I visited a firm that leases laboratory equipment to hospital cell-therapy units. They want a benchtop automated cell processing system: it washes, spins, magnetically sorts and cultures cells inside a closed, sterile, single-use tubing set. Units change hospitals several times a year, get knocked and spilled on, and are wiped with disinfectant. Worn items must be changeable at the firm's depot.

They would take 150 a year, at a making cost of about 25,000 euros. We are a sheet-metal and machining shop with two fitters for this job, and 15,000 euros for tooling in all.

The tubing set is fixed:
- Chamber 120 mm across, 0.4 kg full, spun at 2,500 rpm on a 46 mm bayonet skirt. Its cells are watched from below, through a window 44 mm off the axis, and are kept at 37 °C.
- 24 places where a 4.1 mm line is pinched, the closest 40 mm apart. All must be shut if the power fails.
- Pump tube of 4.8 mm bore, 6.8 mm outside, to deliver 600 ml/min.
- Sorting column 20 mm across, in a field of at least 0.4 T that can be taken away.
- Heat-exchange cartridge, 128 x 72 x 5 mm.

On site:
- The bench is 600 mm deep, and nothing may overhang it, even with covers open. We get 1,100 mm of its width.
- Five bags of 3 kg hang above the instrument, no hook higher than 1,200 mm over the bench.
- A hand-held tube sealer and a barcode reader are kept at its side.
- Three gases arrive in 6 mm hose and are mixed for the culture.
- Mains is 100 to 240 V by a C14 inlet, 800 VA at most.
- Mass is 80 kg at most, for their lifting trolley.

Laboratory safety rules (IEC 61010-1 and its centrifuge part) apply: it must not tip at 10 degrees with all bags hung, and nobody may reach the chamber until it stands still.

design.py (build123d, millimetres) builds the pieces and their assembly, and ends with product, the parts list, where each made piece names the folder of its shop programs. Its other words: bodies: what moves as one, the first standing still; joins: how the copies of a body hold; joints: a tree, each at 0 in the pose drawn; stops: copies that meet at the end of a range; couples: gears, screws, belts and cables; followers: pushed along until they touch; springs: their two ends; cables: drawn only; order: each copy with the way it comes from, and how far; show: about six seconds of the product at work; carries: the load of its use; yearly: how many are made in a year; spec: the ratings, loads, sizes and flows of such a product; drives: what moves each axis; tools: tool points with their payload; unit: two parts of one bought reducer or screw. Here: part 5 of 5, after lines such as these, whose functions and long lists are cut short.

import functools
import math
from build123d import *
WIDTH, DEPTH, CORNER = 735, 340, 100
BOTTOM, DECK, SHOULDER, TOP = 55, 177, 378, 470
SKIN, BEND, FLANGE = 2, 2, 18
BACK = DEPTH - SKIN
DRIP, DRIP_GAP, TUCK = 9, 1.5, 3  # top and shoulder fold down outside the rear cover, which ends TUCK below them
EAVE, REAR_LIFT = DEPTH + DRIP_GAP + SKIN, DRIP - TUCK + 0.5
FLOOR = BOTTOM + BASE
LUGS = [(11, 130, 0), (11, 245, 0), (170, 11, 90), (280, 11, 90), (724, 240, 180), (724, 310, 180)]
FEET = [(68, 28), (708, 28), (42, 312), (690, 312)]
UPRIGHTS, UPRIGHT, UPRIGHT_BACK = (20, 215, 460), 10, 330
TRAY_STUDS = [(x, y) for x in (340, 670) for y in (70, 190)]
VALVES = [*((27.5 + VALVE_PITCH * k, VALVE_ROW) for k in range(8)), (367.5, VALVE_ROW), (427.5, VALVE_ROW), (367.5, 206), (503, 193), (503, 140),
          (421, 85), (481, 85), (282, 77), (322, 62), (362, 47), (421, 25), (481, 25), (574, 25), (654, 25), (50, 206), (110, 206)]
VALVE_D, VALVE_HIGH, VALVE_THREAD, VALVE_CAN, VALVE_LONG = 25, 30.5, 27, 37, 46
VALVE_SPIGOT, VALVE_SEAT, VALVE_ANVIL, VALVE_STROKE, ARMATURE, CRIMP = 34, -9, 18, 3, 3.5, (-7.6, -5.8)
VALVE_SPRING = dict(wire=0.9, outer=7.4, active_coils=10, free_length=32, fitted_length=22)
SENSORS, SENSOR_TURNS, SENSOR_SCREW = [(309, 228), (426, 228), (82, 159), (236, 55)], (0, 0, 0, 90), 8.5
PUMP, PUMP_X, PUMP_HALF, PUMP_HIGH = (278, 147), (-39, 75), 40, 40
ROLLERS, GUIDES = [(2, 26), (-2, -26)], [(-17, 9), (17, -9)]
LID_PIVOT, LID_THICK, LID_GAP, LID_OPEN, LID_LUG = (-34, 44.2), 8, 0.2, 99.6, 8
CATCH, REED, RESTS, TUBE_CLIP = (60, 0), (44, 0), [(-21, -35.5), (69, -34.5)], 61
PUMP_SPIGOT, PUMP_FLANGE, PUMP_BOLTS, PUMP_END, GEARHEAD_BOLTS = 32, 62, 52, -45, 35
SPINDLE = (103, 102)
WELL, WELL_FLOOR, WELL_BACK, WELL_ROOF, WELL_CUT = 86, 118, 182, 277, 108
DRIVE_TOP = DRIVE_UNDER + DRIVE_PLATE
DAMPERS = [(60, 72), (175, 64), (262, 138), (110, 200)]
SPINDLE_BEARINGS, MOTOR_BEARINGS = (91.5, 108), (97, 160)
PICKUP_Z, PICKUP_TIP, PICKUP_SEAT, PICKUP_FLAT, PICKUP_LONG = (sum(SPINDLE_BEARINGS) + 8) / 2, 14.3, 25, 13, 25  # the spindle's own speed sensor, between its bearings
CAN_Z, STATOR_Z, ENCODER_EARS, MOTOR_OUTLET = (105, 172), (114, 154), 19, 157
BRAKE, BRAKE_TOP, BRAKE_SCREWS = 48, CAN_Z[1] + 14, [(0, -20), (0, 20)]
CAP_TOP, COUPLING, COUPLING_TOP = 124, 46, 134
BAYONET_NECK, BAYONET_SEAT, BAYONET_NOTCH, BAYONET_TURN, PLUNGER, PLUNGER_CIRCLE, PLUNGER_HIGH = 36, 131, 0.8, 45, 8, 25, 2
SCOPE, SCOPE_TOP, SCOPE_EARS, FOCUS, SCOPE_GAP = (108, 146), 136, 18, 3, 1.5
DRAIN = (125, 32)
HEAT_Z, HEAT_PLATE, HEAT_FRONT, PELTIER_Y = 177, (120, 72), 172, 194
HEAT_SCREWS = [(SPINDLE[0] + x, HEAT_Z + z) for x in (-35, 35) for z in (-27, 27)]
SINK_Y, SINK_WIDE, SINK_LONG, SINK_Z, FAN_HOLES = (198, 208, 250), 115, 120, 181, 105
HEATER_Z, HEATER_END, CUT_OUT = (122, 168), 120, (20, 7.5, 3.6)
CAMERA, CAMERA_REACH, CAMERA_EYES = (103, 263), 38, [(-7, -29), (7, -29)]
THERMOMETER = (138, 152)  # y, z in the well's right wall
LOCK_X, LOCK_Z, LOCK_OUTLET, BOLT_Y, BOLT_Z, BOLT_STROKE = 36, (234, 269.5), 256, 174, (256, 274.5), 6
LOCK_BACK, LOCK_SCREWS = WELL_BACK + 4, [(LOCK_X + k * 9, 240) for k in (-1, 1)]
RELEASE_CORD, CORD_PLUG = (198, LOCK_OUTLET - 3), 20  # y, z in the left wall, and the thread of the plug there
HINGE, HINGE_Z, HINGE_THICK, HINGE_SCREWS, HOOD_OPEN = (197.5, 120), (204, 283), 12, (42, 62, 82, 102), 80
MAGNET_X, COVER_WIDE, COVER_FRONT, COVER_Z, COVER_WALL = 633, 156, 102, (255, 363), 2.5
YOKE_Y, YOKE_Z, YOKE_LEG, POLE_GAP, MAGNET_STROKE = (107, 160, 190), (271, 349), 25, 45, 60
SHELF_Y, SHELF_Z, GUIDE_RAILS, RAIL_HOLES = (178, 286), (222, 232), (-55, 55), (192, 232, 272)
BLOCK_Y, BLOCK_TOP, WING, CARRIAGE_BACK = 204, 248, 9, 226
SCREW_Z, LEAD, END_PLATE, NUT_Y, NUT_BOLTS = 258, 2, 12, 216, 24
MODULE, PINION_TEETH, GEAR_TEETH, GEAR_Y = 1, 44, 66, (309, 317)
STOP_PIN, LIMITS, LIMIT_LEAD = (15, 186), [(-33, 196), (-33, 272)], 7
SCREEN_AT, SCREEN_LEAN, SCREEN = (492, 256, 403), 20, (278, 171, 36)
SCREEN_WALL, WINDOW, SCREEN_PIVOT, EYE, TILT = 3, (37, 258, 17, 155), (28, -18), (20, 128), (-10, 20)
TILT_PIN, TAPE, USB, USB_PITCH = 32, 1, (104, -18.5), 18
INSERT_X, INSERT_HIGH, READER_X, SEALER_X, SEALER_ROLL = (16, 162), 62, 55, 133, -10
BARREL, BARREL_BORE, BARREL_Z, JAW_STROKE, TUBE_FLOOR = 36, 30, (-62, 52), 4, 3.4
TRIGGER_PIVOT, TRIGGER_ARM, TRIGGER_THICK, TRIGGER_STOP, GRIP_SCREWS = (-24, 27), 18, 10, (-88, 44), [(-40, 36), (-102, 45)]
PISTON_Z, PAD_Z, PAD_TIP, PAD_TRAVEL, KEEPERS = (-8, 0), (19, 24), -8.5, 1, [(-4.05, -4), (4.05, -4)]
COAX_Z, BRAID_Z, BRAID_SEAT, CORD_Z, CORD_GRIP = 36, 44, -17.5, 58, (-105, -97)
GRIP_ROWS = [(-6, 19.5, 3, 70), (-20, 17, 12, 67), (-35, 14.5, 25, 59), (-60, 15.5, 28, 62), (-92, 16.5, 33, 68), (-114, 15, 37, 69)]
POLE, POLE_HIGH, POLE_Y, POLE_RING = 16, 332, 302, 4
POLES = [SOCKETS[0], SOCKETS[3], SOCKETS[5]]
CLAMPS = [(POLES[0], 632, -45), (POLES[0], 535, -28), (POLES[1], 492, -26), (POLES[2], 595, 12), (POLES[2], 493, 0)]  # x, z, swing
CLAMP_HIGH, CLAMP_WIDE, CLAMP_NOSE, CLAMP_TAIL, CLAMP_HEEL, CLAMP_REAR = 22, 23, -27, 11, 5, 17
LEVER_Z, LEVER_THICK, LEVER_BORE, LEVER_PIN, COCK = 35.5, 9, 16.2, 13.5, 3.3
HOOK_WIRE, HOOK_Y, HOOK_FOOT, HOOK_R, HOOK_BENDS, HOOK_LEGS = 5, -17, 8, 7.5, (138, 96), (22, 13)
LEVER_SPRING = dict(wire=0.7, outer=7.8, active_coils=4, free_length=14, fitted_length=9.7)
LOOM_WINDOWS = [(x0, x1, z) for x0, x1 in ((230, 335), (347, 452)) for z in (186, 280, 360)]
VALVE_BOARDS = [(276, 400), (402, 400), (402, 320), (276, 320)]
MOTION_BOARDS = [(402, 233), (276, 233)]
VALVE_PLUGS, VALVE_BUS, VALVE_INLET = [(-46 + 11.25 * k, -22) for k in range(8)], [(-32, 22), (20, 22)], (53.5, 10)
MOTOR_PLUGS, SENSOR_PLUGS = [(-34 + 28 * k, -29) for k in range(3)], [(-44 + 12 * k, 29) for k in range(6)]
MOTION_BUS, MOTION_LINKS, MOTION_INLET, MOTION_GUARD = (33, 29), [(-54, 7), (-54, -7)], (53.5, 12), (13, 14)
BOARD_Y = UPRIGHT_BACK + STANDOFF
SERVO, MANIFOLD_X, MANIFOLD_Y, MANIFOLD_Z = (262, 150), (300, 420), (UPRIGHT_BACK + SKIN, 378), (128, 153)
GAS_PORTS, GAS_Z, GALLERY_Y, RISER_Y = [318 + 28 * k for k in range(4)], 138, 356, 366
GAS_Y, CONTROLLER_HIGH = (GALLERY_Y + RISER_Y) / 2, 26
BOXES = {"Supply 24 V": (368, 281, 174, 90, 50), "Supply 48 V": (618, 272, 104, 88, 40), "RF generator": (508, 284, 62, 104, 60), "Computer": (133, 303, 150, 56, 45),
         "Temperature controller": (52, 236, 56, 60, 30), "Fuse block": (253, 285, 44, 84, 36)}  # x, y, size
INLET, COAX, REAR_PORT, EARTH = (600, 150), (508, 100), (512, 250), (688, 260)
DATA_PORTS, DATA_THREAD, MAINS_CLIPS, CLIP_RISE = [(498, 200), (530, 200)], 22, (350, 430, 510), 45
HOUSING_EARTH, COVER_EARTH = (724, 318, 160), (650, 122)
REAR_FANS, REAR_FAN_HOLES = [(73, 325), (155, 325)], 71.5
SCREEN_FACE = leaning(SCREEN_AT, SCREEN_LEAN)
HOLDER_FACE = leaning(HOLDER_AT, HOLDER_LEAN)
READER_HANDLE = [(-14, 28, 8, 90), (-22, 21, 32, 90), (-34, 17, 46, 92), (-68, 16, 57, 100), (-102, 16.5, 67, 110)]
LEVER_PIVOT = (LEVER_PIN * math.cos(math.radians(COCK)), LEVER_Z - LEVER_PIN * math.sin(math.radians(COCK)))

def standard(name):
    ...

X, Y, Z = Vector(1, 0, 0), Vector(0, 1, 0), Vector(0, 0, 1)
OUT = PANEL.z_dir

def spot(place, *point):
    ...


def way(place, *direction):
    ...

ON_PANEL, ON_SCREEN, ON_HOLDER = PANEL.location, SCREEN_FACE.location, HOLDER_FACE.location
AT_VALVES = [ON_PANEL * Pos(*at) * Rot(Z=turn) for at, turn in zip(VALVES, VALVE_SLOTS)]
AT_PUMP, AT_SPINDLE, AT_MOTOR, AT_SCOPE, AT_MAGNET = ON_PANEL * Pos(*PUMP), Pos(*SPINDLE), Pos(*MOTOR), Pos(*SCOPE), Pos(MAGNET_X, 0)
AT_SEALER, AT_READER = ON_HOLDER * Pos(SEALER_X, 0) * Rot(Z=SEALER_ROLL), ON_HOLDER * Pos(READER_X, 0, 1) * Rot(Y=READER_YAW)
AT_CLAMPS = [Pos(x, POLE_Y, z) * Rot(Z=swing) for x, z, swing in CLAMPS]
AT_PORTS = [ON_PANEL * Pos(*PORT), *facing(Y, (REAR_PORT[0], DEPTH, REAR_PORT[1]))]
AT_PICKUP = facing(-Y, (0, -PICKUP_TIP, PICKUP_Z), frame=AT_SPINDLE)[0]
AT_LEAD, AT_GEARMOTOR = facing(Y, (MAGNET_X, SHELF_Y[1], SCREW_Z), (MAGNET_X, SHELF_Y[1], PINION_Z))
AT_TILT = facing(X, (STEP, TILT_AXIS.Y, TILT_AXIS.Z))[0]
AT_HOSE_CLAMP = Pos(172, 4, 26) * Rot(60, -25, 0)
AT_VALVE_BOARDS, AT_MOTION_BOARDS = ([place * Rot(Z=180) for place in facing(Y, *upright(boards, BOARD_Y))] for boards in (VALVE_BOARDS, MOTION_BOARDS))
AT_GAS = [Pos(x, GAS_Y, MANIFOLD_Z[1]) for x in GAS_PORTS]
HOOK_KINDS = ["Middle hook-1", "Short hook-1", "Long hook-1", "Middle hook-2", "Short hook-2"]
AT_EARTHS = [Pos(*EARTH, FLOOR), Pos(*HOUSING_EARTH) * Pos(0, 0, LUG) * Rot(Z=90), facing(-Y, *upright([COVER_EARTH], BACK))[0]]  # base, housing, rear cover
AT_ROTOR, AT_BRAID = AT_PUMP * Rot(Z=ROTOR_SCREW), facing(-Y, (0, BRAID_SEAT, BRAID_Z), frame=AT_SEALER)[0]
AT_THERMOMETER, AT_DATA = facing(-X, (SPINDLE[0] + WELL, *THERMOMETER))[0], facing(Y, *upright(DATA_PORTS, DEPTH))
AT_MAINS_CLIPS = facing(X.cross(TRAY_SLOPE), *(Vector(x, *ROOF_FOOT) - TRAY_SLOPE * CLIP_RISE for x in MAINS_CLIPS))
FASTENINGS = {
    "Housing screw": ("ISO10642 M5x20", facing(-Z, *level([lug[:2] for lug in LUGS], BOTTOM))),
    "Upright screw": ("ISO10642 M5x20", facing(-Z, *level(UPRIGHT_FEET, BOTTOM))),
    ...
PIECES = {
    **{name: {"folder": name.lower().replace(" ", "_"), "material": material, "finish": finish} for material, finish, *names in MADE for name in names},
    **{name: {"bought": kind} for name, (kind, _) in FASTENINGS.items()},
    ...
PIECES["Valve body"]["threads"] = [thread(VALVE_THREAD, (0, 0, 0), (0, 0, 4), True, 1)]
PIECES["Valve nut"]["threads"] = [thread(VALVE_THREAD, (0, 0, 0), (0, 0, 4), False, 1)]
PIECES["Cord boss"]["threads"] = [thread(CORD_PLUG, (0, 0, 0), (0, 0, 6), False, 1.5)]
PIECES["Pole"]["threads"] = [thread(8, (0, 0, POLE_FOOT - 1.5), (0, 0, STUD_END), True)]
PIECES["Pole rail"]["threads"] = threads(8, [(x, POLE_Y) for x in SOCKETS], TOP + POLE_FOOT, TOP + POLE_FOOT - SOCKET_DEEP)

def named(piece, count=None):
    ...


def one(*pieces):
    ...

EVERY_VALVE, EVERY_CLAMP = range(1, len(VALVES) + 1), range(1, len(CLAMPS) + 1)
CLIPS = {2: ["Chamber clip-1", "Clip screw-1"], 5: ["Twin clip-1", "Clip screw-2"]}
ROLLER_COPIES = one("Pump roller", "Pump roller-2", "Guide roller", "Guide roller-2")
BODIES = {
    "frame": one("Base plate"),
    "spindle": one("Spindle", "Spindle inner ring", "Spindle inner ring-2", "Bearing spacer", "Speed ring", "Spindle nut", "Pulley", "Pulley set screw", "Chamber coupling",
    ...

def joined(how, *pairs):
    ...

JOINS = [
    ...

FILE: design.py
    *joined("glue", ("Tray rim", "Panel"), ("Tray rim", "Skirt"), ("Microscope window", "Microscope cap"), ("Microscope cap", "Well floor"),  # silicone
            *(("Tray seal", piece) for piece in ("Tray rim", "Tray floor", "Tray roof", "Tray end", "Tray end-2", "Panel", "Skirt")), ("Hood brow", "Panel"),
            ("Tube clip", "Pump body"), ("Tube clip-2", "Pump body"), ("Port cover", "Screen housing")),
    *joined("glue", ("Pole rail", "Panel")),  # polyurethane sealant, unbroken round each socket
    *joined("glue", ("Thermistor", "Heat plate"), ("Thermal cut-out", "Heat plate"), ("Peltier module", "Heat plate"), ("Peltier module-2", "Heat plate")),  # heat-conducting
    *joined("glue", *((f"Number disc-{k}", f"Valve body-{k}") for k in EVERY_VALVE), ("Well heater", "Well wall"), ("Insulation", "Well floor"), ("Hood seal", "Panel"),  # self-adhesive
            ("Magnet gasket", "Panel"), ("Green cap", "Hood lid"), ("Display tape", "Screen bezel"), ("Display", "Display tape"), *((clip, "Tray roof") for clip in named("Mains clip", len(MAINS_CLIPS)))),
    *joined("glue", ("Hood lid", "Hood wall"), ("Hood bead", "Hood wall"), ("Hinge knuckle", "Hood wall"), ("Hinge knuckle-2", "Hood wall"), ("Holder insert", "Holder frame")),  # plastics cement
    *joined("glue", ("Catch magnet", "Pump cover"), ("Catch disc", "Pump body"), ("Cover switch", "Pump body"), ("Pole magnet", "Yoke leg"), ("Pole magnet-2", "Yoke leg-2"),  # epoxy
            ("Light sensor", "Screen bezel"), ("USB sockets", "Screen housing"), ("Trip magnet", "Pressure pad"), ("Sealer cap", "Sealer barrel"), ("Resonant coil", "Sealer cap"), ("Left grip", "Sealer barrel"), ("Right grip", "Sealer barrel"),
            *((copy, f"Pole clamp-{k}") for k in EVERY_CLAMP for copy in (HOOK_KINDS[k - 1], f"Lever pin-{k}"))),
    *joined("clamp", ("Pump coupling", "Pump shaft"), ("Pump coupling", "Pump motor shaft")),  # by the screws in its own hubs
    *joined("rests", ("Hinge pin", "Hinge bracket"), ("Tube guide", "Panel")),
    *joined("snap", ("Chamber drum", "Chamber coupling")),  # a bayonet: pushed down, turned, and lifted into its notches by the plungers
]


def joint(name, kind, on, place, at=(0, 0, 0), axis=(0, 0, 1), **more):
    return {"name": name, "type": kind, "on": on, "moves": name, "at": spot(place, *at), "axis": way(place, *axis), **more}


HERE = Location()
RING_UNDER = TOP + POLE_HIGH - POLE_RING - 1.1
TRIGGER_SWING = math.degrees(math.asin(JAW_STROKE / TRIGGER_ARM))
# How far each clamp goes down and up, and what it meets there.
CLAMP_TRAVEL = [((0, "Pole clamp-1", "Pole collar-1"), (RING_UNDER - CLAMPS[0][1] - 40, "Clamp lever-1", "Pole ring-1")),
                ((0, "Pole clamp-2", "Pole collar-2"), (10, "Short hook-1", "Pole clamp-1")),
                ((0, "Pole clamp-3", "Pole collar-3"), (RING_UNDER - CLAMPS[2][1] - 40, "Clamp lever-3", "Pole ring-2")),
                ((0, "Pole clamp-4", "Pole collar-4"), (RING_UNDER - CLAMPS[3][1] - 40, "Clamp lever-4", "Pole ring-3")),
                ((0, "Pole clamp-5", "Pole collar-5"), (15, "Short hook-2", "Pole clamp-4"))]
CLAMP_POLES = [f"Pole-{POLES.index(x) + 1}" for x, _, _ in CLAMPS]
JOINTS = [
    joint("spindle", "hinge", "frame", AT_SPINDLE, (0, 0, SPINDLE_BEARINGS[1])),
    joint("spindle motor", "hinge", "frame", AT_MOTOR, (0, 0, STATOR_Z[0])),
    joint("pump", "hinge", "frame", AT_PUMP),
    *(joint(f"roller {k + 1}", "hinge", "pump", AT_PUMP, (*at, 25)) for k, at in enumerate(ROLLERS + GUIDES)),
    joint("pump cover", "hinge", "frame", AT_PUMP, (LID_PIVOT[0], 0, LID_PIVOT[1]), (0, -1, 0), range=[0, LID_OPEN], holds_by="hand"),  # its magnet holds it shut
    joint("magnet", "slide", "frame", AT_MAGNET, (0, BLOCK_Y, SCREW_Z), (0, 1, 0), range=[0, MAGNET_STROKE]),
    joint("magnet screw", "hinge", "frame", AT_LEAD),
    joint("magnet motor", "hinge", "frame", AT_GEARMOTOR),
    joint("focus", "slide", "frame", AT_SCOPE, (0, 0, DRIVE_TOP + 12), range=[0, FOCUS]),
    *(joint(f"valve {k}", "slide", "frame", at, axis=(0, 0, -1), range=[0, VALVE_STROKE]) for k, at in zip(EVERY_VALVE, AT_VALVES)),
    joint("hood bolt", "slide", "frame", HERE, (LOCK_X, BOLT_Y, BOLT_Z[0]), (0, 0, -1), range=[0, BOLT_STROKE]),
    joint("hood", "hinge", "frame", HERE, (*HINGE, sum(HINGE_Z) / 2), range=[0, HOOD_OPEN], after={"hood bolt": BOLT_STROKE}),
    joint("screen", "hinge", "frame", AT_TILT, range=list(TILT), holds_by=one("Tilt hinge", "Tilt shaft")),
    joint("sealer", "slide", "frame", AT_SEALER, range=[0, 70], loose=True),
    joint("trigger", "hinge", "sealer", AT_SEALER, (0, *TRIGGER_PIVOT), (-1, 0, 0), range=[0, TRIGGER_SWING], holds_by="hand"),  # a hard squeeze goes 1.7 degrees on, to its boss
    joint("sealer jaw", "slide", "sealer", AT_SEALER, axis=(0, 0, -1), range=[0, JAW_STROKE]),
    joint("pressure pad", "slide", "sealer jaw", AT_SEALER, axis=(0, 0, -1), range=[0, PAD_TRAVEL]),
    joint("reader", "slide", "frame", ON_HOLDER, (READER_X, 0, 0), range=[0, 40], loose=True),
    # With its lever pressed a clamp also swings round the pole, and with the collars loosened two on one pole go together over its whole length
    *(joint(f"clamp {k}", "slide", "frame", at, range=[down[0], up[0]], after={f"lever {k}": COCK}, holds_by=[f"Clamp lever-{k}", pole])
      for k, at, (down, up), pole in zip(EVERY_CLAMP, AT_CLAMPS, CLAMP_TRAVEL, CLAMP_POLES)),
    *(joint(f"lever {k}", "hinge", f"clamp {k}", at, (0, *LEVER_PIVOT), (1, 0, 0), range=[0, COCK], holds_by="hand") for k, at in zip(EVERY_CLAMP, AT_CLAMPS)),
]


def stop(name, at, a, b):
    return {"joint": name, "at": at, "between": one(a, b)}


STOPS = [
    stop("magnet", 0, "Magnet carriage", "Stop pin"), stop("magnet", MAGNET_STROKE, "Magnet carriage", "End plate"),
    *(stop("focus", at, "Objective", "Microscope") for at in (0, FOCUS)), *(stop("hood bolt", at, "Hood bolt", "Hood lock") for at in (0, BOLT_STROKE)),
    *(stop(f"valve {k}", at, f"Valve armature-{k}", f"{piece}-{k}") for k in EVERY_VALVE for at, piece in ((0, "Valve body"), (VALVE_STROKE, "Valve core"))),
    stop("hood", 0, "Hood strike", "Well floor"), stop("hood", HOOD_OPEN, "Hinge knuckle", "Hinge bracket"),
    stop("pump cover", 0, "Pump cover", "Rest pin-2"), stop("pump cover", LID_OPEN, "Pump cover", "Pump body"),
    *(stop("screen", at, "Tilt pin", "Step wall") for at in TILT),
    stop("trigger", 0, "Trigger", "Sealer barrel"), stop("sealer jaw", JAW_STROKE, "Electrode carriage", "Sealer barrel"),
    stop("pressure pad", 0, "Pressure pad", "Keeper pin"), stop("pressure pad", PAD_TRAVEL, "Pressure pad", "Electrode carriage"),
    *(stop(f"clamp {k}", *end) for k, ends in zip(EVERY_CLAMP, CLAMP_TRAVEL) for end in ends),
    *(stop(f"lever {k}", COCK, f"Clamp lever-{k}", f"Pole clamp-{k}") for k in EVERY_CLAMP),
]
SPRINGS = [
    *({"copy": f"Valve spring-{k}", "from": ["frame", spot(at, 0, 0, VALVE_SEAT - ARMATURE - VALVE_SPRING["fitted_length"])], "to": [f"valve {k}", spot(at, 0, 0, VALVE_SEAT - ARMATURE)]}
      for k, at in zip(EVERY_VALVE, AT_VALVES)),
    *({"copy": f"Lever spring-{k}", "from": [f"clamp {k}", spot(at, 0, HOOK_Y, CLAMP_HIGH)], "to": [f"lever {k}", spot(at, 0, HOOK_Y, CLAMP_HIGH + LEVER_SPRING["fitted_length"])]}
      for k, at in zip(EVERY_CLAMP, AT_CLAMPS)),
    {"copy": "Jaw spring-1", "from": ["sealer", spot(AT_SEALER, 0, 0, BARREL_Z[0] + 22)], "to": ["sealer jaw", spot(AT_SEALER, 0, 0, PISTON_Z[0])]},
    {"copy": "Limit spring-1", "from": ["sealer jaw", spot(AT_SEALER, 0, 0, PISTON_Z[1])], "to": ["pressure pad", spot(AT_SEALER, 0, 0, PAD_Z[0])]},
]


# ================================================================ order of assembly
def put(copies, source=None, travel=40, **more):
    copies = copies if isinstance(copies, list) else [copies]
    step = {"put": [c if c.startswith("@") else one(c)[0] for c in copies], **more}
    return {**step, "from": list(source), "travel": travel} if source is not None else step


def drive(name, *which, back=False):
    """Puts in the copies of a fastening along their axis."""
    kind, places = FASTENINGS[name]
    which = which or range(1, len(places) + 1)
    return put([f"{name}-{k}" for k in which], way(places[which[0] - 1], 0, 0, -1 if back else 1), round(standard(kind).bounding_box().size.Z) + 8)


def group(name, *steps):
    return {"group": name, "steps": list(steps)}


def bearing(k, kind="Bearing"):
    return [f"{kind} inner ring-{k}", f"{kind} outer ring-{k}"]


def valves(piece):
    return named(piece, len(VALVES))


def valve_groups(k):
    return [group(f"plunger {k}", put(f"Valve plunger-{k}"), drive("Valve pin", k), put(f"Plunger seal-{k}", OUT, 15)),
            group(f"valve {k}", put([f"Valve {piece}-{k}" for piece in ("can", "core", "coil", "armature")]), put(f"Valve spring-{k}", OUT, 32),
                  put(f"@plunger {k}", OUT, 12), put(f"Valve body-{k}", OUT, 32))]


def sealed_sensor(k):
    out = Vector(way(AT_PORTS[k - 1], 0, 0, 1))
    return [group(f"sensor {k}", put(f"Pressure sensor-{k}"), put(f"Port seal-{k}", out, 15)), put(f"@sensor {k}", -out, 15)]


def earthing(k):
    return [put(f"{piece}-{k}", way(AT_EARTHS[k - 1], 0, 0, 1), 12) for piece in ("Earth lock washer", "Earth lug")]


def clamp_group(k):
    at = AT_CLAMPS[k - 1]
    clip = [put(CLIPS[k][0], way(at, 0, -1, 0), 10), drive("Clip screw", int(CLIPS[k][1][-1]))] if k in CLIPS else []
    return group(f"clamp {k}", put(f"Pole clamp-{k}"), put(f"Lever spring-{k}", Z, 20), put(f"Clamp lever-{k}", Z, 20), drive("Lever pin", k), put(HOOK_KINDS[k - 1], Z, 36), *clip)


SCREEN_OUT, HOLDER_OUT, SEALER_SIDE = SCREEN_FACE.z_dir, HOLDER_FACE.z_dir, Vector(way(AT_SEALER, 1, 0, 0))
ORDER = [
    group("well floor", put("Well floor"), drive("Microscope cap nut"), drive("Gasket nut"), put("Drain fitting", -Z, 10)),
    group("well", put("Well wall"), put("@well floor", Y, 180)),
    group("top", put("Panel"), put("Step wall", Z, 110), put("@well", -Z, 170)),
    put("Skirt"), drive("Cover nut"), put(named("Housing lug", len(LUGS) + 1), -Z, 20), put("Cord boss", X, 15), put("@top", Z, 420),  # then ground and coated, with threads and earth seats masked

    group("holder", put("Holder frame"), put("Holder insert", HOLDER_OUT, 35)), put("@holder", X, 20), put(named("Holder screw"), path=[[-45, 0, 0], [0, 150, 0]]),
    put("Pole rail", path=[[0, 0, -DRIP], [0, 60, 0]]), put("Well heater", -Z, 55), put("Infrared thermometer", -X, 25), put("Thermometer nut", X, 25),
    put("Cartridge guide", -Y, 20), drive("Guide screw"), put("Microscope cap", Z, 30), put("Microscope window", Z, 10), drive("Microscope cap screw"),
    put("Layer camera", -Y, 20), drive("Camera screw"), put(["Hood lock", "Hood bolt"], path=[[0, -5, 0], [0, 0, -8], [0, -30, 0]]), drive("Lock screw"), put("Cord plug", -X, 15),
    put("Heat gasket", path=[[0, -70, 0], [0, 0, 150]]), put("Heat plate", path=[[0, -70, 0], [0, 0, 150]]), put("Thermistor", Y, 20), put("Thermal cut-out", Y, 20), put("Insulation", Y, 20),
    put(named("Sink spacer", len(HEAT_SCREWS)), Y, 20), put(named("Peltier module", 2), Y, 20),
    put("Heat sink", Y, 20), drive("Heat plate screw"), put("Sink fan", Y, 20), drive("Sink fan screw"),
    group("hinge bracket", put("Hinge bracket"), drive("Hinge insert")), put("@hinge bracket", OUT, 20), drive("Hinge screw"), put("Hood seal", Z, 10), put("Hood brow", OUT, 10),

    *(step for k in EVERY_VALVE for step in valve_groups(k)),
    put([f"@valve {k}" for k in EVERY_VALVE], path=[list(-OUT * 40), [20, 0, 0], [0, 0, -8], [0, 260, 0]]), put(valves("Valve nut"), OUT, 35), put(valves("Number disc"), OUT, 5),
    put(named("Liquid sensor", len(SENSORS)), OUT, 15), drive("Sensor screw"), put("Pressure port", OUT, 15), *sealed_sensor(1),

    group("pump shaft", put("Pump shaft"), put(bearing(1), OUT, 40), put(bearing(2), -OUT, 25), put("Pump coupling", -OUT, 15)),
    group("pump motor", put(["Pump motor", "Pump motor shaft"]), put("Pump adapter", OUT, 20), drive("Gearhead screw"), put("Pump wave spring", OUT, 10), put("@pump shaft", OUT, 30),
          put("Pump housing", OUT, 75), put("Pump seal", OUT, 30)),
    group("pump head", put("Pump body"), drive("Rest pin"), put("Catch disc", OUT, 5), put(named("Tube clip", 2), OUT, 25), put("Cover switch", -OUT, 40)),
    group("pump rotor", put("Pump rotor"), drive("Roller pin", back=True), put(ROLLER_COPIES, -OUT, 25), put("Rotor plate", -OUT, 10)),
    group("pump cover", put("Pump cover"), drive("Catch magnet")),

    group("magnet cover", put("Magnet cover"), put("Column holder", -Y, 50), drive("Column screw")), put("Magnet gasket", OUT, 10), put("@magnet cover", OUT, 20), drive("Magnet cover screw"),
    group("bezel", put("Screen bezel"), put("Display tape", -SCREEN_OUT, 35), put("Display", -SCREEN_OUT, 35), put("Light sensor", -SCREEN_OUT, 10)),
    group("screen", put("Screen housing"), put(["Tilt hinge", "Tilt shaft"], -X, 20), drive("Tilt nut", 2), drive("Tilt pin", back=True), put("Port cover", X, 5), put("USB sockets", path=[[-5, 0, 0], list(SCREEN_OUT * 30)]), put("@bezel", SCREEN_OUT, 40), drive("Screen screw")),
    put("@screen", X, 20), drive("Tilt nut", 1),

    group("spacer", put("Bearing spacer"), put("Speed ring", Z, 10)),
    group("spindle", put("Spindle"), put(bearing(2, "Spindle"), -Z, 50), put("@spacer", -Z, 42), put("Outer spacer", -Z, 42), put(bearing(1, "Spindle"), -Z, 35), drive("Spindle nut")),
    group("motor rotor", put("Motor shaft"), put("Spindle rotor", Z, 90), put(bearing(3), -Z, 40), put(bearing(4), Z, 42)),
    group("motor can", put("Motor can"), put("Spindle stator", -Z, 58)),
    group("drive", put("Drive plate"), put("Spindle housing", Z, 15), drive("Spindle housing screw"), put("Spindle wave spring", Z, 35), put("@spindle", Z, 55),
          put("Seal cap", Z, 20), drive("Seal cap screw"), put("Spindle seal", Z, 15), put("Spindle sensor", -Y, 15), put("Spindle sensor nut", -Y, 20),
          put("Motor flange", Z, 15), put("Motor wave spring", Z, 20), put("@motor rotor", Z, 45), put("@motor can", Z, 100), drive("Motor washer"), drive("Motor screw"),
          put(["Spindle brake", "Brake hub"], Z, 30), drive("Brake screw"), put(["Encoder", "Encoder hub"], Z, 20), drive("Encoder screw"), put(["Microscope", "Objective"], Z, 10), drive("Microscope screw"),
          put(named("Pulley", 2), -Z, 20), drive("Pulley set screw"), put("Belt", in_place="wound")),  # looped on with the motor slid in
    group("tray", put("Tray floor"), put(named("Tray stud", len(TRAY_STUDS)), -Z, 10), put("Tray roof", Z, 20), put("Tray end", -X, 10), put("Tray end-2", X, 10), put(named("Mains clip", len(MAINS_CLIPS)), Z, 10)),
    *(group(f"foot {k}", put([f"Foot stud-{k}", f"Foot pad-{k}"]), put(f"Foot nut-{k}", Z, 22)) for k in range(1, len(FEET) + 1)),
    group("base", put("Base plate"), put([f"@foot {k + 1}" for k in range(len(FEET))], -Z, 15), put(named("Damper", len(DAMPERS)), Z, 15), put("@drive", Z, 30), drive("Damper screw"),
          put("@tray", Z, 25), drive("Tray washer"), drive("Tray nut"), put(list(BOXES), Z, 10), drive("Supply screw"), put("Belt hatch", -Z, 5), drive("Hatch screw"), *earthing(1), drive("Earth screw", 1),
          put(named("Upright", len(UPRIGHTS)), Z, 10), drive("Upright screw")),
    put("@base", -Z, 420), drive("Housing screw"), drive("Rail washer"), drive("Rail screw"), put("Spindle gasket", Z, 20), put("Gasket ring", Z, 20), drive("Gasket screw"),
    put("Tray rim", Z - Y, 20), put("Tray seal", in_place="poured"), put("Hose clamp", -Y, 30),  # the clamp hangs on the drain hose alone
    put("@pump head", OUT, 15), put("@pump motor", path=[list(-OUT * 40), [0, 200, 0]]), drive("Pump screw"), put("@pump rotor", OUT, 35), put("Rotor set screw", path=[way(AT_ROTOR, 17, 0, 0), list(OUT * 40)]),
    put("@pump cover", OUT, 15), drive("Cover pin", 1), drive("Cover pin", 2),

    group("yoke", put("Yoke back"), put(named("Yoke leg", 2), -Y, 10), drive("Leg bolt"), put(named("Pole magnet", 2), -Y, 50)),  # pushed in by a screw jig, against their pull
    group("magnet unit", put("Magnet shelf"), put(named("Magnet stand", 2), -Z, 10), drive("Shelf screw"), drive("Stop pin"),
          put(["Guide rail-1", "Guide block-1"], Z, 10), put(["Guide rail-2", "Guide block-2"], Z, 10), drive("Guide rail screw", 2, 3, 5, 6),
          {**drive("Guide rail screw", 1, 4), "aside": {block: [0, 40, 0] for block in named("Guide block", 2)}}, put(named("Limit switch", 2), Z, 10), drive("Limit screw"),
          put("Magnet carriage", Z, 20), drive("Block screw"), put(["Lead nut", "Lead screw"], Y, 35), drive("Lead nut screw"), put("@yoke", Z, 80), drive("Yoke bolt"),
          put("End plate", Y, 50), drive("End plate washer"), drive("End plate screw"), put(["Support unit", "Support inner ring"], Y, 45), drive("Support screw"),
          put(["Magnet motor", "Magnet motor shaft"], -Y, 35), drive("Magnet motor screw"), put("Motor pinion", Y, 20), put("Screw gear", Y, 22), drive("Gear set screw")),
    put("@magnet unit", Y, 240), drive("Stand screw"),
    *(put(f"{piece}-2", path=[[0, 0, 12], [-20, 0, 0], [0, 60, 0]]) for piece in ("Earth lock washer", "Earth lug", "Earth screw")),

    group("gas mixer", put("Gas manifold"), drive("Gallery plug"), put("Relief valve", X, 10), put([*named("Check fitting", 3), "Gas fitting"], Y, 10),
          put([*named("Gas valve", 3), "Flow sensor"], Z, 10), drive("Gas block screw")),
    group("board plate", put("Board plate"), drive("Standoff", back=True), drive("Servo nut"), put(named("Edge grommet", len(LOOM_WINDOWS)), in_place="wound"),  # a strip, pressed on round the edge
          put("@gas mixer", Y, 10), drive("Manifold screw"), put("Servo drive", Y, 10), drive("Servo screw"),
          put([*named("Valve board", len(VALVE_BOARDS)), *named("Motion board", len(MOTION_BOARDS))], Y, 10), drive("Board screw")),
    put("@board plate", Y, 20), drive("Plate screw"),
    group("rear cover", put("Rear cover"), drive("Inlet nut"), drive("Earth stud", back=True), put("Rear pod", Y, 10), put("Inlet canopy", Y, 10), *earthing(3), drive("Earth nut"), put(named("Rear fan", 2), -Y, 10), drive("Fan screw"), drive("Fan nut"),
          put("Mains inlet", Y, 55), drive("Inlet screw"),
          put(["Reader socket", "Network socket"], Y, 35), put(named("Socket nut", len(DATA_PORTS)), -Y, 30), put("Pressure port-2", Y, 15), *sealed_sensor(2)),
    put("@rear cover", path=[[0, 0, -REAR_LIFT], [0, 70, 0]]), drive("Cover screw"),

    group("coupling", put("Chamber coupling"), put(named("Ball plunger", 3), Z, 10)), put("@coupling", Z, 20), drive("Coupling screw, thread lock"),
    put(["Chamber drum", "Chamber lid", "Chamber stem"], Z, 60, turn={"at": [*SPINDLE, 0], "axis": [0, 0, 1], "angle": BAYONET_TURN}),  # pushed down 0.8 while it turns
    group("fork", put("Stem fork"), drive("Fork insert")),
    group("hood", put("Hood wall"), put("Hood bead", -Z, 12), put(named("Hinge knuckle", 2), Z, 62), put("Hood lid", Z, 10), put("@fork", -Z, 20), drive("Fork screw"), put("Hood strike", -Z, 20), drive("Strike screw"),
          put("Green cap", Z, 5)),
    put("@hood", -Y, 200, aside={"Hood bolt-1": [0, 0, -BOLT_STROKE]}), put("Hinge pin", Z, 80),

    *(clamp_group(k) for k in EVERY_CLAMP),
    put(named("Pole", len(POLES)), Z, 30), put("Tube guide", Z, 335),
    put(["Pole collar-2", "Pole collar-3", "Pole collar-5"], Z, 335), drive("Collar screw", 2, 3, 5), put(["@clamp 2", "@clamp 3", "@clamp 5"], Z, 335),
    put(["Pole collar-1", "Pole collar-4"], Z, 235), drive("Collar screw", 1, 4), put(["@clamp 1", "@clamp 4"], Z, 225), drive("Pole ring"),
    group("pad", put("Pressure pad"), put("Trip magnet", HOLDER_OUT, 5)),
    group("jaw", put("Electrode carriage"), put("Electrode", -HOLDER_OUT, 15), put("Limit spring", HOLDER_OUT, 10), put("@pad", HOLDER_OUT, 30), drive("Keeper pin")),
    group("sealer cap", put("Sealer cap"), put("Resonant coil", -HOLDER_OUT, 10)),
    group("sealer", put("Sealer barrel"), put("Jaw spring", HOLDER_OUT, 95), put("@jaw", HOLDER_OUT, 110), put("@sealer cap", HOLDER_OUT, 25),
          put("Braid tag", way(AT_BRAID, 0, 0, 1), 5), drive("Braid screw"),
          put("Trigger", way(AT_SEALER, 0, -1, 0), 20), put("Left grip", -SEALER_SIDE, 25), drive("Trigger pin"), put("Cable boot", SEALER_SIDE, 15), put("Right grip", SEALER_SIDE, 25), drive("Grip screw")),
    put("@sealer", HOLDER_OUT, 70), put(["Reader head", "Reader window", "Reader bumper", "Reader handle", "Reader foot"], HOLDER_OUT, 40),
]

# ================================================================ cables
LEAD_D, MOTOR_D, DATA_D, CORE_D, DC_D, COAX_D, HOSE_D = 3.2, 3.2, 3.2, 2.8, 4.4, 4, 7  # a lead has two or three cores
BEND_RATIO, PLUG_HIGH, LOOM_Y, BOW = 3.2, 3, 303, 24
LOW_WINDOW, MIDDLE_WINDOW, HIGH_WINDOW = sorted({z for _, _, z in LOOM_WINDOWS})
PLUG_Y = BOARD_Y + PLUG_HIGH


def laid(d, corners, body="frame"):
    """Straight runs between corners, each bent to a little over three diameters."""
    points = [Vector(*p) for p in corners]
    ways = [(b - a).normalized() for a, b in zip(points, points[1:])]
    marks = [(points[0], ways[0])]
    for corner, before, after in zip(points[1:], ways, ways[1:]):
        lead = BEND_RATIO * d * math.tan(math.radians(before.get_angle(after)) / 2)
        marks += [(corner - before * lead, before), (corner + after * lead, after)]
    marks.append((points[-1], ways[-1]))
    return [[body, list(at), list(heading)] for (at, heading), following in zip(marks, [*marks[1:], None]) if not following or (following[0] - at).length > 0.2]


def cable(d, *corners, finish="dark grey plastic"):
    return {"d": d, "finish": finish, "through": laid(d, corners)}


def plug(board, at):
    return spot(board, *at, PLUG_HIGH)


def looped(end, z, lane=LOOM_Y, x=None, bow=BOW):
    """Through a window of the board plate at height z, and round into a plug."""
    x = x or end[0]
    return [(x, lane, z), (x, PLUG_Y + bow, z), (end[0], PLUG_Y + bow, end[2]), end]


def lead(start, heading, end, z, *by, d=LEAD_D, lane=LOOM_Y, reach=13):
    """From a device, by some corners and along the loom, to its plug."""
    corners = [start, tuple(Vector(*start) + heading * reach), *by]
    if abs(corners[-1][2] - z) > 2 * BEND_RATIO * d:
        corners.append((end[0], lane, corners[-1][2]))
    return cable(d, *corners, *looped(end, z, lane))


def coil_lead(start, heading, board, output, *by, **more):
    return lead(start, heading, plug(AT_VALVE_BOARDS[board], VALVE_PLUGS[output]), VALVE_BOARDS[board][1] - 43, *by, **more)


def sensor_lead(start, heading, board, channel, *by, **more):
    return lead(start, heading, plug(AT_MOTION_BOARDS[board], SENSOR_PLUGS[channel]), MIDDLE_WINDOW + 3, *by, **more)


def motor_lead(start, heading, board, bridge, *by, d=MOTOR_D, **more):
    return lead(start, heading, plug(AT_MOTION_BOARDS[board], MOTOR_PLUGS[bridge]), LOW_WINDOW - 4, *by, d=d, **more)


def jumper(d, start, end, bow):
    return cable(d, start, (start[0], PLUG_Y + bow, start[2]), (end[0], PLUG_Y + bow, end[2]), end)


def terminal(name, k):
    """On the terminal step of a supply, counted from its front."""
    x, y, wide, deep, high = BOXES[name]
    return x - wide / 2 + 6, y - deep / 2 + 6 + 7 * k, FLOOR + high - 14


def raised(point, z):
    return point[0], point[1], z


def valve_lead(number, board, output, *by):
    return coil_lead(spot(AT_VALVES[number - 1], 0, -11.5, -VALVE_LONG), -OUT, board, output, *by, lane=LOOM_Y + 2.4 * (3 - output))


def board_supply(k, board, inlet, z, x):
    start, lane = terminal("Fuse block", 10 - k), LOOM_Y + 11 - 7 * (k // 2)
    across = [(x, lane, 136)] * (abs(x - start[0]) > 30)
    return cable(DC_D, start, raised(start, 136), *across, *looped(plug(board, inlet), z, lane, x, BOW + 10), finish="red plastic")


def fuse_feed(k, finish):
    """A core of 4 mm2 from the 24 V supply to the fuse block's bus."""
    start = terminal("Supply 24 V", k)
    end = (start[0] - 30, start[1], FLOOR + BOXES["Fuse block"][4])
    return cable(DC_D, start, raised(start, 120), raised(end, 120), end, finish=finish)


def gas_link(start, end):
    top = max(start[2], end[2]) + 10
    return cable(2.4, start, raised(start, top), raised(end, top), end)


def mains_cores(k, finish):
    """Double-insulated, from push-on tabs on the switched and fused side of the inlet to both supplies; the long ones lie in clips on the tray's roof, above its gutter."""
    x, y, near, far = INLET[0] - 6 + 8 * k, DEPTH - 46, terminal("Supply 48 V", 2 - k), terminal("Supply 24 V", 2 - k)
    high, low, (_, lane, clipped) = INLET[1] + 7, INLET[1] - 7, spot(AT_MAINS_CLIPS[0], 0, 3 - 3 * k, 5)
    return [cable(CORE_D, (x, y, high), (x, near[1], high), raised(near, high), near, finish=finish),
            cable(CORE_D, (x, y, low), (x, y - 30, low), (x, lane, clipped), (far[0] + 30, lane, clipped), raised(far, clipped), far, finish=finish)]


def spots(place, *points):
    return [spot(place, *p) for p in points]


def earth_wire(k, x, z, *by):
    """From the inlet's earth tab to a ring terminal."""
    return cable(CORE_D, (x, DEPTH - 46, z), *by, *spots(AT_EARTHS[k], (0, 35, 3), (0, 15, 3)), finish="#9acd32 plastic")


def heat_lead(k, start, *by, d=LEAD_D):
    """Down the left of the heat sink to the temperature controller."""
    end = terminal("Temperature controller", k)
    return cable(d, start, *by, raised(end, by[-1][2]), end)


def to_computer(x):
    """From the loom in front of the uprights down onto a socket."""
    return [(x, 256, 150), (x, 296, 150), (x, 296, FLOOR + BOXES["Computer"][4])]


def to_servo(x, z=LOW_WINDOW + 4):
    y = UPRIGHT_BACK + 18
    return [(x, y, z), (x, y, SERVO[1] + 22)]


RF_TOP, PELTIER_TOP, OVER_SINK = FLOOR + BOXES["RF generator"][4], HEAT_Z + 20, SINK_Z + SINK_LONG / 2 + 12
HEEL, READER_FOOT = GRIP_ROWS[-1][0], READER_HANDLE[-1][0] - 7
GAS_TOPS = [spot(at, 0, 0, high) for at, high in zip(AT_GAS, (*[CONTROLLER_HIGH] * 3, 24))]
RIGHT, LEFT = 0, 1  # the two motion boards

# Rails
#   100 to 240 V, 800 VA: C14 inlet with two-pole switch, fuses and filter; brown, blue and green-yellow cores to both supplies;
#     an earth wire each to the base, the housing and the rear cover, on bare metal.
#   24 V, 21 A (Supply 24 V): two 4 mm2 cores to the fuse block beside it; from there one red cable of 2 x 0.75 mm2 each to four valve boards (10 A), two motion boards,
#     the temperature controller and the RF generator (7.5 A), and the computer (3 A).
#     All valves held open take 120 W, and 60 more while one pulls in; heat 140; computer, screen and fans 40; the motors 75 or, with them at rest, the sealer 100: 460 W at most.
#   48 V, 5 A (Supply 48 V): the servo drive alone; its chopper takes the braking energy.
#   5 V: made on each board for its logic, encoders and sensors; cameras and reader have theirs from USB.
# Loads and inputs
#   Spindle motor (8 A peak), brake, encoder and spindle sensor: servo drive, by a cable each. The lock's door and bolt contacts, in series, go to its safe stop: it brakes, then drops torque and brake.
#     The lock's coil is in series with its standstill output, which closes only when the motor's encoder and the spindle's own sensor have both been still for 3 s.
#     The drive compares the two in every run. If they differ (belt, pulley or sensor) it stops; then, as after switching on, it keeps the hood locked for 60 s, against a free run-down of about 8.
#     Without power the cord behind the plug in the left wall draws the bolt.
#   Pump motor and focus motor: bridges 1 and 3 of the left motion board. Magnet motor: bridge 2 of the right one. 2.9 A peak each; six cores carry motor and encoder.
#     The pump cover's switch gates both inputs of bridge 1 in hardware: with the cover open or a wire broken the pump has no drive. The instrument has no stop button.
#   Peltier pair in series with the thermal cut-out (4 A), thermistor, and the well heater with its sensor (1.7 A): temperature controller,
#     which holds the chamber itself by the infrared thermometer.
#   Valves (2.5 A to pull in, one at a time; 0.7 A to hold; each output has a resettable fuse, each coil a thermal one):
#     1 to 8 on valve board 1; 9 to 13 and the supply of the three gas flow controllers on board 2; 14, 15, 18 to 22 and the RF enable on board 3;
#     16, 17, 23, 24, the hood lock and three fans on board 4. Without power every valve is shut and the hood stays locked.
#   Liquid sensors 1, 3, 4 and the front pressure sensor: inputs of the left motion board.
#   Liquid sensor 2, rear pressure sensor, two magnet limits, flow sensor: inputs of the right motion board.
#   Computer: RS-485 to the motion boards, the servo drive, the gas flow controllers and the temperature controller; USB to both cameras and the reader's socket; the network socket;
#     one cable to the screen and its USB sockets, whose crimped contacts go through the hinge before their housing is put on.
#     Each motion board shifts two valve boards. Boards of a kind are alike, so some plugs stay spare.
#     On a motion board each kind of lead has its own JST XH pin count: sensor 3, RS-485 4 (ground, A, B, screen), valve bus 5, motor 6.
#     The guard has a 2-pin JST PH socket, whose 2 mm pitch takes none of these plugs, nor a valve's.
#   Sealer: coaxial cable from the RF generator to the resonant coil, and a PTFE wire on to the electrode; the braid is screwed to the barrel, which is the return.
#     The trigger's Hall sensor is fed and read as direct current on the coax.
CABLES = [
    *(core for k, finish in enumerate(("brown plastic", "blue plastic", "#9acd32 plastic")) for core in mains_cores(k, finish)),
    earth_wire(0, INLET[0] + 18, INLET[1], (INLET[0] + 18, 274, INLET[1]), (EARTH[0], 274, 125), (EARTH[0], EARTH[1] + 35, 100)),
    earth_wire(1, INLET[0] + 22, INLET[1] + 7, (INLET[0] + 22, 280, INLET[1] + 7), (665, 280, 171)),
    earth_wire(2, INLET[0] + 22, INLET[1] - 7, (INLET[0] + 22, 282, INLET[1] - 7), (COVER_EARTH[0], 282, INLET[1] + 3)),
    *(board_supply(k, *feed) for k, feed in enumerate((
        (AT_MOTION_BOARDS[LEFT], MOTION_INLET, MIDDLE_WINDOW, 236), (AT_MOTION_BOARDS[RIGHT], MOTION_INLET, MIDDLE_WINDOW, 353),
        (AT_VALVE_BOARDS[3], VALVE_INLET, HIGH_WINDOW - 1, 236), (AT_VALVE_BOARDS[2], VALVE_INLET, HIGH_WINDOW - 1, 358),
        (AT_VALVE_BOARDS[0], VALVE_INLET, HIGH_WINDOW + 5, 236), (AT_VALVE_BOARDS[1], VALVE_INLET, HIGH_WINDOW + 5, 353)))),
    fuse_feed(7, "red plastic"), fuse_feed(8, "black plastic"),
    cable(DC_D, terminal("Fuse block", 2), raised(terminal("Fuse block", 2), 132), (190, 263, 132), (165, 290, 132), raised(terminal("Computer", 1), 132), terminal("Computer", 1), finish="red plastic"),
    cable(DC_D, terminal("Fuse block", 3), raised(terminal("Fuse block", 3), 146), (495, 270, 146), (495, 270, RF_TOP), finish="red plastic"),
    cable(DC_D, terminal("Fuse block", 1), raised(terminal("Fuse block", 1), 110), raised(terminal("Temperature controller", 6), 110),
          terminal("Temperature controller", 6), finish="red plastic"),
    cable(DC_D, terminal("Supply 48 V", 11), raised(terminal("Supply 48 V", 11), 124), (545, 311, 160), (470, 262, 160), (238, 262, 160), (238, 262, LOW_WINDOW + 4), *to_servo(238), finish="orange plastic"),

    cable(5, spot(AT_MOTOR, 0, 28, MOTOR_OUTLET), spot(AT_MOTOR, 0, 48, MOTOR_OUTLET), (246, 290, LOW_WINDOW + 4), *to_servo(246), finish="orange plastic"),
    cable(LEAD_D, *spots(AT_MOTOR, (0, BRAKE / 2, BRAKE_TOP - 7), (0, 40, BRAKE_TOP - 7)), (254, 280, LOW_WINDOW + 4), *to_servo(254)),
    cable(DATA_D, spot(AT_MOTOR, 8, 0, BRAKE_TOP + 14), spot(AT_MOTOR, 8, 0, 212), (262, 240, 212), (262, 290, LOW_WINDOW + 4), *to_servo(262)),

    cable(LEAD_D, *spots(AT_PICKUP, (0, 0, PICKUP_LONG), (0, 0, PICKUP_LONG + 16)), (200, 46, PICKUP_Z), (284, 124, PICKUP_Z), (284, 215, PICKUP_Z), (278, 228, LOW_WINDOW + 4), *to_servo(278)),
    motor_lead(spot(AT_PUMP, 0, 0, PUMP_END - 94), -OUT, LEFT, 0, (PUMP[0], 317, 215), lane=317),
    motor_lead(spot(AT_SCOPE, 13, 10, DRIVE_TOP + 13), X, LEFT, 2, (176, 240, DRIVE_TOP + 13), (176, 240, 142), (254, 240, 142), reach=55),
    motor_lead(spot(AT_GEARMOTOR, 0, 0, -82), -Y, RIGHT, 1, (MAGNET_X, 190, 152), (412, 190, 152), reach=14),
    cable(LEAD_D, (LOCK_X + 2, LOCK_BACK, LOCK_OUTLET + 1), (LOCK_X + 2, 208, LOCK_OUTLET + 1), (LOCK_X + 2, 266, 280), (190, 284, 280), (270, 284, 230), (270, 284, LOW_WINDOW + 4), *to_servo(270)),
    cable(1.5, (LOCK_X, LOCK_BACK, LOCK_OUTLET - 3), (LOCK_X, *RELEASE_CORD), (SKIN + 9, *RELEASE_CORD), finish="red plastic"),

    *(heat_lead(k, (SPINDLE[0] + x, PELTIER_Y + 2, PELTIER_TOP), (SPINDLE[0] + x, PELTIER_Y + 2, OVER_SINK), (SPINDLE[0] + x - 10, 219 + 7 * (k - 1), OVER_SINK)) for k, x in ((2, -7), (4, 7))),
    heat_lead(3, (SPINDLE[0], PELTIER_Y, HEAT_Z), (SPINDLE[0], PELTIER_Y + 3.3, HEAT_Z), (SPINDLE[0], PELTIER_Y + 3.3, OVER_SINK), (SPINDLE[0] - 10, 233, OVER_SINK), d=1),
    heat_lead(1, (SPINDLE[0] - 7, PELTIER_Y - 5, PELTIER_TOP + CUT_OUT[2]), (SPINDLE[0] - 7, PELTIER_Y - 5, OVER_SINK), (75, 200, OVER_SINK)),
    heat_lead(0, (SPINDLE[0] - WELL - 5, HEATER_END, 145), (SPINDLE[0] - WELL - 5, 190, 145)),
    heat_lead(5, *spots(AT_THERMOMETER, (0, 0, -18), (0, 0, -31)), (220, THERMOMETER[0], 110), (170, 172, 110), (64, 176, 110)),
    cable(DATA_D, (80, 240, 80), (98, 240, 80), (98, 275, 80)),

    *(valve_lead(k + 1, 0, 7 - k) for k in range(8)),
    valve_lead(9, 1, 4), valve_lead(10, 1, 3), valve_lead(11, 1, 2), valve_lead(12, 1, 1, (470, 285, 317)), valve_lead(13, 1, 0, (470, 270, 300)),
    *(cable(LEAD_D, top, raised(top, 196), (end[0], PLUG_Y + BOW + 16, 215), (end[0], PLUG_Y + BOW + 16, end[2]), end)
      for top, end in zip(GAS_TOPS, (plug(AT_VALVE_BOARDS[1], at) for at in VALVE_PLUGS[:4:-1]))),
    valve_lead(18, 2, 7), valve_lead(19, 2, 6), valve_lead(14, 2, 5), valve_lead(20, 2, 4), valve_lead(15, 2, 3), valve_lead(21, 2, 2, (500, 188, 174)), valve_lead(22, 2, 1, (500, 191, 170)),
    coil_lead((495, 250, RF_TOP), Z, 2, 0, (448, 250, 170), reach=43),
    valve_lead(17, 3, 0), valve_lead(16, 3, 1, (311, 225, 212)), valve_lead(24, 3, 2, (230, 280, 329)), valve_lead(23, 3, 3, (90, 280, 329), (230, 284, 325)),
    coil_lead((LOCK_X - 2, LOCK_BACK, LOCK_OUTLET + 1), Y, 3, 4, (LOCK_X - 2, 270, 310), (230, 288, 310), reach=20, lane=306),
    *(coil_lead((x + 30, BACK - 25, z - 30), -Y, 3, 5 + k, (230, 301 - 3 * k, z - 20), reach=12 + 3 * k, lane=306) for k, (x, z) in enumerate(REAR_FANS)),
    coil_lead((SPINDLE[0] + 60, SINK_Y[2] + 12, SINK_Z + 50), X, 3, 7, reach=80),

    sensor_lead(spot(ON_PANEL, *SENSORS[0], -8), -OUT, LEFT, 0, (320, 285, 345)), sensor_lead(spot(ON_PANEL, *SENSORS[3], -8), -OUT, LEFT, 1, (240, 200, 222), (308, 250, 222)),
    sensor_lead(spot(AT_PORTS[0], 0, 0, -26), -OUT, LEFT, 2, (230, 280, 340), lane=308), sensor_lead(spot(ON_PANEL, *SENSORS[2], -8), -OUT, LEFT, 3, (230, 275, 300), lane=308),
    *(sensor_lead(spot(AT_MAGNET, x, y - LIMIT_LEAD, SHELF_Z[1]), -Z, RIGHT, k, (578, y - LIMIT_LEAD, 208 - 3 * k), (578, 292, 208 - 3 * k), reach=24 + 3 * k, lane=292) for k, (x, y) in enumerate(LIMITS)),
    sensor_lead(spot(AT_PORTS[1], 0, 0, -26), -Y, RIGHT, 2), sensor_lead(spot(ON_PANEL, *SENSORS[1], -8), -OUT, RIGHT, 3),
    cable(LEAD_D, GAS_TOPS[3], raised(GAS_TOPS[3], 192), (398, PLUG_Y + BOW + 8, 215), (398, PLUG_Y + BOW + 8, 262), plug(AT_MOTION_BOARDS[RIGHT], SENSOR_PLUGS[4])),
    lead(spot(AT_PUMP, *REED, -8), -OUT, plug(AT_MOTION_BOARDS[LEFT], MOTION_GUARD), MIDDLE_WINDOW + 3, (300, 270, 300)),

    *(jumper(DATA_D, plug(a, out), plug(b, VALVE_BUS[0]), BOW + 5) for a, out, b in (
        (AT_MOTION_BOARDS[LEFT], MOTION_BUS, AT_VALVE_BOARDS[3]), (AT_VALVE_BOARDS[3], VALVE_BUS[1], AT_VALVE_BOARDS[0]),
        (AT_MOTION_BOARDS[RIGHT], MOTION_BUS, AT_VALVE_BOARDS[2]), (AT_VALVE_BOARDS[2], VALVE_BUS[1], AT_VALVE_BOARDS[1]))),
    jumper(DATA_D, *(plug(board, MOTION_LINKS[0]) for board in AT_MOTION_BOARDS), BOW + 4),
    cable(DATA_D, *to_computer(202)[::-1], (326, 256, 150), (326, 256, LOW_WINDOW), *looped(plug(AT_MOTION_BOARDS[LEFT], MOTION_LINKS[1]), LOW_WINDOW, x=326)[1:]),
    cable(DATA_D, plug(AT_MOTION_BOARDS[RIGHT], MOTION_LINKS[1]), (456, PLUG_Y + BOW + 10, 226), (275, PLUG_Y + BOW + 10, 205), (275, PLUG_Y + BOW + 10, SERVO[1]), (275, UPRIGHT_BACK + SKIN + 24, SERVO[1])),
    gas_link((SERVO[0] + 22, UPRIGHT_BACK + 18, SERVO[1] + 22), spot(AT_GAS[0], -6, 0, CONTROLLER_HIGH)),
    *(gas_link(spot(a, 6, 0, CONTROLLER_HIGH), spot(b, -6, 0, CONTROLLER_HIGH)) for a, b in zip(AT_GAS, AT_GAS[1:3])),
    *(cable(COAX_D, spot(at, 0, 0, -30), spot(at, 0, 0, -78 - 6 * k), (430, 244 - 6 * k, 154), (194 - 16 * k, 244 - 6 * k, 154), (194 - 16 * k, 296, 150), to_computer(194 - 16 * k)[-1]) for k, at in enumerate(AT_DATA)),
    cable(DATA_D, (CAMERA[0], WELL_BACK + 8, CAMERA[1]), (CAMERA[0], 305, CAMERA[1]), (CAMERA[0], 305, FLOOR + BOXES["Computer"][4])),
    cable(DATA_D, spot(AT_SCOPE, 12, 15, DRIVE_TOP + 4), (SCOPE[0] + 12, BOXES["Computer"][1] - BOXES["Computer"][3] / 2, DRIVE_TOP + 4)),
    {"d": 5, "finish": "black rubber", "through": [*laid(5, [*to_computer(186)[::-1], (455, 250, 150), *spots(AT_TILT * Pos(0, 0, -30), (0, 0, 0)), spot(AT_TILT, 0, 0, -4)]),
                                                   *laid(5, spots(ON_SCREEN, (16, *SCREEN_PIVOT), (70, *SCREEN_PIVOT)), "screen")]},
    {"d": LEAD_D, "finish": "black plastic", "through": laid(LEAD_D, spots(ON_SCREEN, (*EYE, -7), (*EYE, -18), (50, 60, -18), (70, 60, -18)), "screen")},
    {"d": DATA_D, "finish": "black plastic", "through": laid(DATA_D, spots(ON_SCREEN, (SCREEN[0] - SCREEN_WALL - 14, *USB), (245, *USB), (210, 70, USB[1]), (190, 70, USB[1])), "screen")},

    {"d": 1.6, "finish": "white plastic", "through": [*laid(1.6, spots(AT_SEALER, (0, 5, 44), (0, 0, 38), (0, 0, 34)), "sealer"),
                                                      *laid(1.6, spots(AT_SEALER, (0, 0, PISTON_Z[1]), (0, 0, BARREL_Z[0] + 29)), "sealer jaw")]},
    {"d": 1.5, "finish": "copper", "through": laid(1.5, [spot(AT_BRAID, 5, 0, 0.5), *spots(AT_SEALER, (5, -25, BRAID_Z), (1, -32, COAX_Z + 5))], "sealer")},
    {"d": COAX_D, "finish": "dark grey rubber", "through": [
        *laid(COAX_D, spots(AT_SEALER, (0, -11, COAX_Z), (0, -24, COAX_Z), (0, -45, 49), (0, -88, CORD_Z), (0, HEEL - 28, CORD_Z)), "sealer"),
        ["frame", [798, 134, 36], [-1, 0.1, -0.3]], ["frame", [752, 185, 32], [0, 1, 0]], ["frame", [752, 330, 20], [0, 1, 0]], ["frame", [690, 405, 25], [-1, 0.2, 0]], ["frame", [560, 415, 60], [-0.8, 0, 0.6]],
        *laid(COAX_D, [(COAX[0], DEPTH + 35, COAX[1]), (COAX[0], DEPTH + 14, COAX[1])])]},
    {"d": COAX_D, "finish": "dark grey rubber", "through": [
        *laid(COAX_D, spots(AT_READER, (0, READER_FOOT, 65), (0, READER_FOOT, 45)), "reader"),
        ["frame", [805, 215, 68], [0.6, 0.7, -0.3]], ["frame", [858, 272, 60], [0.7, 0.7, 0.1]], ["frame", [880, 315, 105], [0, 0.6, 0.8]], ["frame", [770, 410, 150], [-1, 0.2, 0]],
        ["frame", [580, 410, 190], [-1, 0, 0.2]], *laid(COAX_D, spots(AT_DATA[0], (0, 0, 35), (0, 0, 2)))]},
    {"d": HOSE_D, "finish": "clear", "through": laid(HOSE_D, [(*DRAIN, WELL_FLOOR - 10), (*DRAIN, BOTTOM), *spots(AT_HOSE_CLAMP, (-52, 0, 0), (0, 0, 0), (45, 0, 0)), (250, 60, 45), (270, 130, HOSE_D / 2 + 1), (270, 170, HOSE_D / 2 + 1)])},
]

product = {
    "name": "Benchtop automated cell processing system",
    "yearly": 150,
    "pieces": PIECES,
    "bodies": BODIES,
    "joins": JOINS,
    "joints": JOINTS,
    "stops": STOPS,
    "couples": [
        {"follows": "spindle motor", "drive": "spindle", "between": ["Pulley-2", "Pulley-1"], "belt": "Belt-1"},
        {"follows": "magnet screw", "drive": "magnet", "ratio": -360 / LEAD, "between": ["Lead screw-1", "Lead nut-1"], "unit": True},
        {"follows": "magnet motor", "drive": "magnet screw", "ratio": -GEAR_TEETH / PINION_TEETH, "between": ["Motor pinion-1", "Screw gear-1"]},
    ],
    "followers": [{"joint": "sealer jaw", "between": ["Pressure pad-1", "Trigger-1"], "toward": -1}],
    "springs": SPRINGS,
    "drives": [
        {"joint": "spindle", "by": ["Spindle stator-1", "Spindle rotor-1"], "rated": 0.5, "peak": 1.2, "speed": 15000, "brake": True},
        {"joint": "pump", "by": ["Pump motor-1", "Pump motor shaft-1"], "rated": 1.2, "peak": 2.0, "speed": 1200},
        {"joint": "magnet", "by": ["Magnet motor-1", "Magnet motor shaft-1"], "rated": 400, "peak": 700, "speed": 12},
        {"joint": "focus", "by": ["Microscope-1", "Objective-1"], "rated": 5, "peak": 8, "speed": 1},
        {"joint": "hood bolt", "by": ["Hood lock-1", "Hood bolt-1"], "rated": 5, "peak": 8, "speed": 60},
        *({"joint": f"valve {k}", "by": [f"Valve can-{k}", f"Valve armature-{k}"], "rated": 30, "peak": 45, "speed": 30} for k in EVERY_VALVE),
    ],
    "tools": [{"on": "Chamber coupling-1", "at": [*SPINDLE, COUPLING_TOP], "payload_kg": 0.4}],
    "carries": [{"on": [copy], "newtons": 30} for copy in HOOK_KINDS],
    "cables": CABLES,
    "order": ORDER,
    "show": [
        {"move": {"hood bolt": BOLT_STROKE}, "seconds": 0.2},
        {"move": {"hood": 70, "pump cover": 90, "screen": 10}, "seconds": 0.9},
        {"move": {"hood": 0, "pump cover": 0, "screen": 0}, "seconds": 0.7},
        {"move": {"hood bolt": 0}, "seconds": 0.2},
        {"move": {**{f"valve {k}": VALVE_STROKE for k in (1, 9, 16, 17)}, "pump": 720, "spindle": 1440, "focus": 2}, "seconds": 1.6, "steady": True},
        {"move": {**{f"valve {k}": VALVE_STROKE * (k not in (1, 9, 16, 17)) for k in EVERY_VALVE}, "magnet": MAGNET_STROKE, "pump": 1440, "spindle": 2880}, "seconds": 1.6, "steady": True},
        {"move": {**{f"valve {k}": 0 for k in EVERY_VALVE}, "magnet": 0, "focus": 0, "trigger": TRIGGER_SWING}, "seconds": 1.2},
        {"move": {"trigger": 0}, "seconds": 0.3},
    ],
    "spec": {"grams": 70000, "volts": 230, "watts": 800,
             "work": [{"drive": "trigger", "by": "hand", "out": "sealer jaw", "travel": JAW_STROKE, "newtons": 140}],
             # Three gases come in at the first three fittings; their mix leaves by the last, for the tubing set.
             "flows": [{"of": "air", "bar": 2, "in": [GAS_PORTS[0], MANIFOLD_Y[1] + 18, GAS_Z], "out": [GAS_PORTS[-1], MANIFOLD_Y[1] + 18, GAS_Z], "bore": 2}]},
}
